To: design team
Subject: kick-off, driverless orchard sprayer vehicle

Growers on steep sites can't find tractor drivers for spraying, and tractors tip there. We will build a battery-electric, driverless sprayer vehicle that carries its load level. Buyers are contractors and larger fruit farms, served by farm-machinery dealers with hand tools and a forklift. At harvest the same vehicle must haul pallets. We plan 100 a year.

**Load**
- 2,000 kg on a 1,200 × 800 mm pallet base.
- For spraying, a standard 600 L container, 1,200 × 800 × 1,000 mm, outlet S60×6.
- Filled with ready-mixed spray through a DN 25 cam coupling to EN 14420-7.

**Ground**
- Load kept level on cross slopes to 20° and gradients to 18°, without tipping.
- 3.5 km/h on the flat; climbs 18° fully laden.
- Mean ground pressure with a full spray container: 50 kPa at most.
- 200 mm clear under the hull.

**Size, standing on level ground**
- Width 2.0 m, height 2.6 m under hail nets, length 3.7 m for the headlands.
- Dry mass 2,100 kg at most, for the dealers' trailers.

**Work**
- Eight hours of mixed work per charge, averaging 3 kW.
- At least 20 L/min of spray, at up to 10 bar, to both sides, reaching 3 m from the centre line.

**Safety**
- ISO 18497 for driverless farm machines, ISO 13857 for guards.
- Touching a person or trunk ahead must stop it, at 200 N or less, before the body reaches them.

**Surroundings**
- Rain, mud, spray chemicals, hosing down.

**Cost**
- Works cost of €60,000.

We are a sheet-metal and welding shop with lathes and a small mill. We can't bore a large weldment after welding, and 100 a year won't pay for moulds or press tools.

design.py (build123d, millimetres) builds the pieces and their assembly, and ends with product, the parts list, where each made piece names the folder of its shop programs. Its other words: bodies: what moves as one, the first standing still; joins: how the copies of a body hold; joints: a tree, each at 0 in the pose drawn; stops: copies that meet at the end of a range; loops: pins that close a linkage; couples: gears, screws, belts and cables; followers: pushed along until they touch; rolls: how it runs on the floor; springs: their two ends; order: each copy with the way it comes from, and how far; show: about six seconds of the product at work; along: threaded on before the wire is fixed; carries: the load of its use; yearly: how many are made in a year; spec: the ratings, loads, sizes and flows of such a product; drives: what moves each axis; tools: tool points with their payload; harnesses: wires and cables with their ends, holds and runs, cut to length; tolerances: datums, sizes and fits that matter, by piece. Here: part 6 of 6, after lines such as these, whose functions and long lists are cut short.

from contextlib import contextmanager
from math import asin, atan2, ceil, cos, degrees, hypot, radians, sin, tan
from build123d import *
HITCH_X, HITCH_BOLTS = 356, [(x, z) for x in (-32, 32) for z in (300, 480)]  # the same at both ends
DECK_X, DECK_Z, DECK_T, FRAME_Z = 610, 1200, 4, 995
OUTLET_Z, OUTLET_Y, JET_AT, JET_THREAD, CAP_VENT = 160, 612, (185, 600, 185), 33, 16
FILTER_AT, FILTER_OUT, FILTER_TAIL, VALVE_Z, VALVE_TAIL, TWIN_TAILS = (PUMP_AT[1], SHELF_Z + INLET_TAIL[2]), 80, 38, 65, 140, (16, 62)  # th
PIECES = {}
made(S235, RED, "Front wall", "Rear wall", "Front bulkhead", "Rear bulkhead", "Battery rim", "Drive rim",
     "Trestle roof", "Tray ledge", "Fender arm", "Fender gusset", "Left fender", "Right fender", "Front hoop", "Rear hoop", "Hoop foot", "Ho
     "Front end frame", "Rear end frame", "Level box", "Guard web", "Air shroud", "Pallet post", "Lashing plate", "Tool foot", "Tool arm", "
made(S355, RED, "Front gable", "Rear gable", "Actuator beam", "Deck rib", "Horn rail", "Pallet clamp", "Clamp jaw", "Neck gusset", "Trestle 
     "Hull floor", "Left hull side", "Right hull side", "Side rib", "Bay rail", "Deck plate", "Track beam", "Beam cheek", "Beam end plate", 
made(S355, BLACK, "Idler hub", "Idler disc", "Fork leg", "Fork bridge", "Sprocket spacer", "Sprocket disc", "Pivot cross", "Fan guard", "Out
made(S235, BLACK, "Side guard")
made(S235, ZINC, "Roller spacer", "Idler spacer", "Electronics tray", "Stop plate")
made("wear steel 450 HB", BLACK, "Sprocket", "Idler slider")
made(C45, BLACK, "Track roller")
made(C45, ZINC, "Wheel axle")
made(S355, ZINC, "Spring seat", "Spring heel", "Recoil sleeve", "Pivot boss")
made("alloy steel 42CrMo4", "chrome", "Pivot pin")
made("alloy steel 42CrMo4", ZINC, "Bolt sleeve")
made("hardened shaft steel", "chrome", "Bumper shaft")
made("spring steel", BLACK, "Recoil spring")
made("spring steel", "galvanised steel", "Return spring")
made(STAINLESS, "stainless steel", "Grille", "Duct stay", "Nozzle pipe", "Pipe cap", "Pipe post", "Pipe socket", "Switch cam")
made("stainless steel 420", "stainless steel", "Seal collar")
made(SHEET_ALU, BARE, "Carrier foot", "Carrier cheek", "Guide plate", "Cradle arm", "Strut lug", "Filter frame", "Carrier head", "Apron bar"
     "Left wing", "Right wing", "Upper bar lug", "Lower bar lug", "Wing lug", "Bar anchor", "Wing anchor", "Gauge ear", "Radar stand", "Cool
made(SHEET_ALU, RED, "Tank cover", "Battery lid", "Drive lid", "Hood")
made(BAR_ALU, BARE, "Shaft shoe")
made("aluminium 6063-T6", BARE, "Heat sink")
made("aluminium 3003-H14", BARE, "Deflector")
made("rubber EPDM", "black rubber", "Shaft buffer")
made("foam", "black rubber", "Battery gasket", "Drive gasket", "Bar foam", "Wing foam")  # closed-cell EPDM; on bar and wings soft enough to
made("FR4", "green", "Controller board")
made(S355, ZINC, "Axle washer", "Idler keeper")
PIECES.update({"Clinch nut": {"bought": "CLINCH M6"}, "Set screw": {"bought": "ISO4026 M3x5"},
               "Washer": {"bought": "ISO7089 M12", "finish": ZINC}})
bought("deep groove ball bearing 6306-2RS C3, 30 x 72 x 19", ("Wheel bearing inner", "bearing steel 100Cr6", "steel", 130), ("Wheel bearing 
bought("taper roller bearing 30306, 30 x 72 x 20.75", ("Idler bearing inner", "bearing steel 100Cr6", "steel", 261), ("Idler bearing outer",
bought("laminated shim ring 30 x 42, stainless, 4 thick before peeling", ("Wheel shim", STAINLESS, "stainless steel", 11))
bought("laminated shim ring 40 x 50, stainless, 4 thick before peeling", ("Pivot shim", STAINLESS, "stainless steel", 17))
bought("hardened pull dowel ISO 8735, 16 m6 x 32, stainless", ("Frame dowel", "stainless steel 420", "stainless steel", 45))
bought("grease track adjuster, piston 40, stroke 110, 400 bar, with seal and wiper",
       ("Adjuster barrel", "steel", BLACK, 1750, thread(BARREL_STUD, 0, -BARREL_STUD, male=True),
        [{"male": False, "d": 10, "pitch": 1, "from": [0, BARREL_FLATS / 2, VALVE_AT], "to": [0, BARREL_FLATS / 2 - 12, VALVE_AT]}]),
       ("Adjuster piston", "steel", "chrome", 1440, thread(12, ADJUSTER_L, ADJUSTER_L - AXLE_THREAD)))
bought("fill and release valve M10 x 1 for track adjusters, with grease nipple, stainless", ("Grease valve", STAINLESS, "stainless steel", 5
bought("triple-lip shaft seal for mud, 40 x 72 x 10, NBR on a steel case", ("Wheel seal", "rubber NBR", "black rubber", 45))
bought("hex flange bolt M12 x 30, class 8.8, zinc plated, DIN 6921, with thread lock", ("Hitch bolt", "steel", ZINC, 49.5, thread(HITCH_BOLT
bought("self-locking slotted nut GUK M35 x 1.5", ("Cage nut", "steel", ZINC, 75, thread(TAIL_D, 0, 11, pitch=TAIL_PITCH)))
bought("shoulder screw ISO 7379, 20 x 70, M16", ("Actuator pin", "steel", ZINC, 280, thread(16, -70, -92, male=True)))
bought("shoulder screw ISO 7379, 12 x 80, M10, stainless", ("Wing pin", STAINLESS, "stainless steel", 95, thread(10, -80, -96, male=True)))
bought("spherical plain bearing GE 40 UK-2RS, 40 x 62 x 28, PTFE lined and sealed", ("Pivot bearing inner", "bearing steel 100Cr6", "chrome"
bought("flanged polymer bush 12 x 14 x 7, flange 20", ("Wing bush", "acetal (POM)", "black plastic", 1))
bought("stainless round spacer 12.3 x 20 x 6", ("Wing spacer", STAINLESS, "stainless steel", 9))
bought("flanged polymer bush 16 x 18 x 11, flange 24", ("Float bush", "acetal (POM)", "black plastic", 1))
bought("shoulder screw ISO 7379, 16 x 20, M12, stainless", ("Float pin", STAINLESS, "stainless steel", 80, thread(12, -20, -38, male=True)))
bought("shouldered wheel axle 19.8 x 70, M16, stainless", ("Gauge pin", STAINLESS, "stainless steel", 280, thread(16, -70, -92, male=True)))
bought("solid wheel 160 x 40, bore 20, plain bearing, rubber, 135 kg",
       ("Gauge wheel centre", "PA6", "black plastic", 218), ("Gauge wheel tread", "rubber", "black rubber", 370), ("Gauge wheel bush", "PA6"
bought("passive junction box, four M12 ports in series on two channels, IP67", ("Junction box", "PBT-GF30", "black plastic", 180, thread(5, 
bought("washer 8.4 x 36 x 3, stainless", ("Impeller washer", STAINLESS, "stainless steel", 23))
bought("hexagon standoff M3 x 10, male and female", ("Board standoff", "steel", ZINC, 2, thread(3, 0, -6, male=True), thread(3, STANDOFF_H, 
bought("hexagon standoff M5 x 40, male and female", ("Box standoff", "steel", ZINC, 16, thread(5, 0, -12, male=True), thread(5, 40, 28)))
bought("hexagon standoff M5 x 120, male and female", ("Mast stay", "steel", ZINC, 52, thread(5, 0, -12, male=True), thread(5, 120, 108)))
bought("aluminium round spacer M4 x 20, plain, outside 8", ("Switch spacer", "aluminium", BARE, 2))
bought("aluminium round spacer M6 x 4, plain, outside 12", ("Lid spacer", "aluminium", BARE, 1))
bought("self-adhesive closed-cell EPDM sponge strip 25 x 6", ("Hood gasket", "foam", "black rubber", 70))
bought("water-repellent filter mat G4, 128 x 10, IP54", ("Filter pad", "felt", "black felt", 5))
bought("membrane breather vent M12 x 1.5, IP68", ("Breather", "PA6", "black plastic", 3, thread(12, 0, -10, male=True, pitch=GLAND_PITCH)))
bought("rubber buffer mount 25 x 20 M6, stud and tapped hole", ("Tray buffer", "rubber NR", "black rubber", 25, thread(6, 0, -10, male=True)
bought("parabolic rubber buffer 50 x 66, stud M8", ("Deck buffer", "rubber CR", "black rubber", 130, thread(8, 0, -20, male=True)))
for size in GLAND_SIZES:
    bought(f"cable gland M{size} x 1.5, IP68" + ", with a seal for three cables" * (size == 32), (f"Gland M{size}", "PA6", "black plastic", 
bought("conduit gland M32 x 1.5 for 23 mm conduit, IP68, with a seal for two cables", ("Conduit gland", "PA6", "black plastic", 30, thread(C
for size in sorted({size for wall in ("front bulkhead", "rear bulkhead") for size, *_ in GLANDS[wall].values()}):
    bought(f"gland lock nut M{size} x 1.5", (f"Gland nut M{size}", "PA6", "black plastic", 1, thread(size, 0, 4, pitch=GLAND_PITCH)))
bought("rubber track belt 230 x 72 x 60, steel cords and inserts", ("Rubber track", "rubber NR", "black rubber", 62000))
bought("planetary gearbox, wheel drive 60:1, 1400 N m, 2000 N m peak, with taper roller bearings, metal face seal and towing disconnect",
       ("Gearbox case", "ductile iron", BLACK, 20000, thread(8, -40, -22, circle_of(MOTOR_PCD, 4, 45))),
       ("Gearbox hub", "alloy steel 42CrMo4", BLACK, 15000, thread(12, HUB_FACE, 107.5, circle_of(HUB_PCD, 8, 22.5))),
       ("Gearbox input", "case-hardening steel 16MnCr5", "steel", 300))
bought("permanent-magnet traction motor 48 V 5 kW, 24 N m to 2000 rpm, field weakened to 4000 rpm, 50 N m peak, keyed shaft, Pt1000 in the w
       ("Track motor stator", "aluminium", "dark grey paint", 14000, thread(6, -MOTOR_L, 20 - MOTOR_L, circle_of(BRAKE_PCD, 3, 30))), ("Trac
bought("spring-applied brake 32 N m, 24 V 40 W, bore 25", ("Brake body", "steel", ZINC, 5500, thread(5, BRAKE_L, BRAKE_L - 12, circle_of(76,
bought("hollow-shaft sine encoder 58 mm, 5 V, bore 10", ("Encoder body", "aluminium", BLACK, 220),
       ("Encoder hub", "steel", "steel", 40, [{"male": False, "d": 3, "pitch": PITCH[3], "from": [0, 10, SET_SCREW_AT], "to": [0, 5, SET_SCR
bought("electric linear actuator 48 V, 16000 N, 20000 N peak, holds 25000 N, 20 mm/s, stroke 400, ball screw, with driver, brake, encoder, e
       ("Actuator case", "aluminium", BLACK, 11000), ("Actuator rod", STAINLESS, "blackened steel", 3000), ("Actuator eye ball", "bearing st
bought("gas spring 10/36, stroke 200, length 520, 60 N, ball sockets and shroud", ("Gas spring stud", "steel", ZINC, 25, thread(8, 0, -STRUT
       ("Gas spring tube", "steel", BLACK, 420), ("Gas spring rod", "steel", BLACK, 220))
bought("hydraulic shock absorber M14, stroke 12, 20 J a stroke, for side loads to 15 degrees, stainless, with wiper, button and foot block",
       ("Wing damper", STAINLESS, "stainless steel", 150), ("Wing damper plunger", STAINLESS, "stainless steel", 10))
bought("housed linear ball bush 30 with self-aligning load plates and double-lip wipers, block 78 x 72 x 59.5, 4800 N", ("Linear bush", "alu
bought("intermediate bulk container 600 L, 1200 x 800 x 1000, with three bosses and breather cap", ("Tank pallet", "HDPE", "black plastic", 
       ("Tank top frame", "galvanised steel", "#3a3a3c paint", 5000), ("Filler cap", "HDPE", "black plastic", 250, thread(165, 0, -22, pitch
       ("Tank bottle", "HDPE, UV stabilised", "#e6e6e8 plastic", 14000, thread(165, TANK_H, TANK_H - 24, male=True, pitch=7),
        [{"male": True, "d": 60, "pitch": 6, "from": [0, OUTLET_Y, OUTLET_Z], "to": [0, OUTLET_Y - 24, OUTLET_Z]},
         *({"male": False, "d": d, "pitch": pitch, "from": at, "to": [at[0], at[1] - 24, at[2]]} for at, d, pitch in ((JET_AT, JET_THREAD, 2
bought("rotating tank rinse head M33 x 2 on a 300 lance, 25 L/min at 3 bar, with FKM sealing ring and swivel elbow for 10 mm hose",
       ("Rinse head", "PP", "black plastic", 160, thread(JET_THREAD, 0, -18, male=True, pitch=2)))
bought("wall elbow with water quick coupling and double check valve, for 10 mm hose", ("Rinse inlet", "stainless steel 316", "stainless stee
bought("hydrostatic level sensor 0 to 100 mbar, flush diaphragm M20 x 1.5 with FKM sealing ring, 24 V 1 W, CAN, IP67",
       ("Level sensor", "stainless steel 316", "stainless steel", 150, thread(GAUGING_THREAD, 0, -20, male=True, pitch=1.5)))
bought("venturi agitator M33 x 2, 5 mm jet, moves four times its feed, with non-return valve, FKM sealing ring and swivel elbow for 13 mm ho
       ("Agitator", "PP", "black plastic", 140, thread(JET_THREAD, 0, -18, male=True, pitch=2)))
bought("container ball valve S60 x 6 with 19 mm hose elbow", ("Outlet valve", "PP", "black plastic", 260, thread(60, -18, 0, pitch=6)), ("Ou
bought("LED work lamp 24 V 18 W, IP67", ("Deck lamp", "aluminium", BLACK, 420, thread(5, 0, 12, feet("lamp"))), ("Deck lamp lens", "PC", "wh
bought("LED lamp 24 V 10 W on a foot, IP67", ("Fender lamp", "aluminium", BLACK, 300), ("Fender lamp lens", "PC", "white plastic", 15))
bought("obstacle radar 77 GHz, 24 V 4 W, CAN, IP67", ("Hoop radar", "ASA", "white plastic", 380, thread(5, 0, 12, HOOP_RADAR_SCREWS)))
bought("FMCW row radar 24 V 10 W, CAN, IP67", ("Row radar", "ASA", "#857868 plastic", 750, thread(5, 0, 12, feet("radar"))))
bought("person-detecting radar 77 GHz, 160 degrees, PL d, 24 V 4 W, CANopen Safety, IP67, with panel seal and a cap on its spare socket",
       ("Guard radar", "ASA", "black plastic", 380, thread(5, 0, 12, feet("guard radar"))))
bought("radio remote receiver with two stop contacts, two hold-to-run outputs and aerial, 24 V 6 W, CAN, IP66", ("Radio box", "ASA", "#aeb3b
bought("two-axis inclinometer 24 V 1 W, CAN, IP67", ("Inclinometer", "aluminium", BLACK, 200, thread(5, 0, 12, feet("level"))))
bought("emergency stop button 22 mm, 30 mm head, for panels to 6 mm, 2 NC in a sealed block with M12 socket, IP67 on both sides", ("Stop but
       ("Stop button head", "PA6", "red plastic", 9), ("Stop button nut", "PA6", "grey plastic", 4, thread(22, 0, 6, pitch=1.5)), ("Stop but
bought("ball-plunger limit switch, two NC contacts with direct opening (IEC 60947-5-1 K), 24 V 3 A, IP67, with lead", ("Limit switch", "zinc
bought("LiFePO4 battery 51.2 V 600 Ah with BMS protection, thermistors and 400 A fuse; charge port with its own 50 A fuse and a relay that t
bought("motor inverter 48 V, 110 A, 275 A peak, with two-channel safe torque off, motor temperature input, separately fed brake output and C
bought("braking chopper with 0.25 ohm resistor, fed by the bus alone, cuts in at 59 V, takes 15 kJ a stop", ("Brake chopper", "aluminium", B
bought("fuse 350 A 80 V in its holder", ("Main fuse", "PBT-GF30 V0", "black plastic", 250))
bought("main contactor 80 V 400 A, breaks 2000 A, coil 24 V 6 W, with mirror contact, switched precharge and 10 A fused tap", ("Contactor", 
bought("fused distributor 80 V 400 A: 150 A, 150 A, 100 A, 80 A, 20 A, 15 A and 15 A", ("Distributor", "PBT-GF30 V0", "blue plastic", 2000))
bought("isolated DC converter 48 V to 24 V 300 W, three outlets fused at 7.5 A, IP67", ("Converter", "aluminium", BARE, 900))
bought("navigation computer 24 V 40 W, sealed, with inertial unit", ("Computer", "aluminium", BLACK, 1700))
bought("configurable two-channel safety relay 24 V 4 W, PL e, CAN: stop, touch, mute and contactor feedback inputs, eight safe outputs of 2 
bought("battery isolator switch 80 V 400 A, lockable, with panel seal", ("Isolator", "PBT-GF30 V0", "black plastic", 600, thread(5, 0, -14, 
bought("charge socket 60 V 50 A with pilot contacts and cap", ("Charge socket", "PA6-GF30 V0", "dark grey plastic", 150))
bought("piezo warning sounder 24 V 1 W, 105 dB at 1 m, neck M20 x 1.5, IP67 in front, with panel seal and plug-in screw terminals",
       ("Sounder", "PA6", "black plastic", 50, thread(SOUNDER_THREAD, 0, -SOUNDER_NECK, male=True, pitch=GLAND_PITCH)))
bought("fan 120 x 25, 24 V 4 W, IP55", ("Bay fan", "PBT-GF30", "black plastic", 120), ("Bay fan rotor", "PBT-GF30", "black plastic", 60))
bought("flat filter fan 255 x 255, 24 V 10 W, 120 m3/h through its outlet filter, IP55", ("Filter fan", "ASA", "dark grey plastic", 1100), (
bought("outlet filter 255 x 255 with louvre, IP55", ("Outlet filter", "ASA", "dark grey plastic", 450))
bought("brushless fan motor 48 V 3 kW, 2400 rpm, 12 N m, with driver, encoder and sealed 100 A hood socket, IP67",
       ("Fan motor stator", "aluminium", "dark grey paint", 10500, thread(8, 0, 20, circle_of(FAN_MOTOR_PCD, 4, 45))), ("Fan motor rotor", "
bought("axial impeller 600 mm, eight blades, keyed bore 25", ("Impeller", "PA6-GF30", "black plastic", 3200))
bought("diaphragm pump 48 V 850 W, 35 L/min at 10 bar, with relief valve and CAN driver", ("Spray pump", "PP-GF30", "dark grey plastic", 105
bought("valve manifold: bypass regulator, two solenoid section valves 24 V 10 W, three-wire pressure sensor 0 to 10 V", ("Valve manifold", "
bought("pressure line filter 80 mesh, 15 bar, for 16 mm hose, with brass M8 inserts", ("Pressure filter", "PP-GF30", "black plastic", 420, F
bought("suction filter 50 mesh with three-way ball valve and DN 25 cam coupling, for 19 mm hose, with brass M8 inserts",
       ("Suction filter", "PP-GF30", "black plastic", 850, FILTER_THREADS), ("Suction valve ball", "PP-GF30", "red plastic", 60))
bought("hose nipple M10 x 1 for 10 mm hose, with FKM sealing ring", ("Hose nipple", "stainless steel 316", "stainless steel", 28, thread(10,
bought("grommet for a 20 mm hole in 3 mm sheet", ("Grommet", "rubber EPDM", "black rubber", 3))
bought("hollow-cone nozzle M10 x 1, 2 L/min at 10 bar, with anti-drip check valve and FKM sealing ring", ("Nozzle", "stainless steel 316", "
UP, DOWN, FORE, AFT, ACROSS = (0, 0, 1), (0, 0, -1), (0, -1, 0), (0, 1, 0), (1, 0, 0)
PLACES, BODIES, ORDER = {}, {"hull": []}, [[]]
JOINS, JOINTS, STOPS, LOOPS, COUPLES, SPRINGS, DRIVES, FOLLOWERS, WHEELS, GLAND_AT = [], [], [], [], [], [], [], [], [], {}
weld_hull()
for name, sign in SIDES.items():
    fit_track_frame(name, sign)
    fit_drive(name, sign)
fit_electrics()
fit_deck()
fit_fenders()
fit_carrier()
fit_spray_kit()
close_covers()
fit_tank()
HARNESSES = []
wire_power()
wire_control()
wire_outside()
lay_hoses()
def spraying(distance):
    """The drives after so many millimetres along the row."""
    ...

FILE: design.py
product = {
    "name": "Autonomous tracked orchard sprayer vehicle",
    "yearly": 100,
    "pieces": PIECES,
    "bodies": BODIES,
    "joins": JOINS,
    "joints": JOINTS,
    "stops": STOPS,
    "loops": LOOPS,
    "couples": COUPLES,
    "followers": FOLLOWERS,
    "springs": SPRINGS,
    "drives": DRIVES,
    "rolls": {"along": FORE, "wheels": []},
    "tools": [{"on": "Deck plate-1", "at": [0, 0, DECK_Z], "payload_kg": 2000}],
    "carries": [{"on": ["Deck plate-1", "Deck tie-1", "Deck tie-2", *(f"Deck stringer-{n}" for n in range(1, 7))], "newtons": 19600}],  # under the feet of a pallet
    "harnesses": HARNESSES,
    "tolerances": {"together": [["Beam pad", "Outrigger plate"]]},
    "order": ORDER[0],
    "show": [{"move": {**spraying(450), "left actuator": 120, "right actuator": -120}, "seconds": 1.2},
             {"move": {**spraying(1000), "left actuator": -120, "right actuator": 120}, "seconds": 1.5},
             {"move": {**spraying(1350), "left actuator": -70, "right actuator": -70, "bumper float": 15}, "seconds": 1},
             {"move": {**spraying(1700), "left actuator": 50, "right actuator": 50, "bumper float": 0}, "seconds": 1},
             {"move": {**spraying(1850), "bumper": 150, "left wing": 40}, "seconds": 0.6},
             {"move": {**spraying(1600), "left actuator": 0, "right actuator": 0, "bumper": 0, "left wing": 0, "fan": 5700}, "seconds": 1}],
    # Watts and hours are a mixed day's; spraying flat out takes 6.7 kW and lasts 4.1 hours
    "spec": {"grams": 1640000, "volts": 51.2, "watts": 3000, "run_hours": 8, "use": "vehicle, outdoor, wet",
             "loads": [{"in": "Nozzle pipe-1", "bar": 10}],
             "flows": [{"of": "water", "bar": 0.1, "in": [0, OUTLET_Y - 10, DECK_Z + OUTLET_Z], "out": [-38, OUTLET_Y + 98, DECK_Z + OUTLET_Z],
                        "open": {"tank valve": 0}, "shut": {"tank valve": 90}, "bore": 14},
                       {"of": "water", "bar": 3, "in": [HITCH_X + 3 + FILTER_OUT, FILTER_AT[0] + 70, FILTER_AT[1] + VALVE_Z], "out": [HITCH_X + 3 + FILTER_OUT, FILTER_AT[0], FILTER_AT[1] + VALVE_TAIL - 7],
                        "open": {"fill valve": 90}, "shut": {"fill valve": 0}, "bore": 14}]},
}
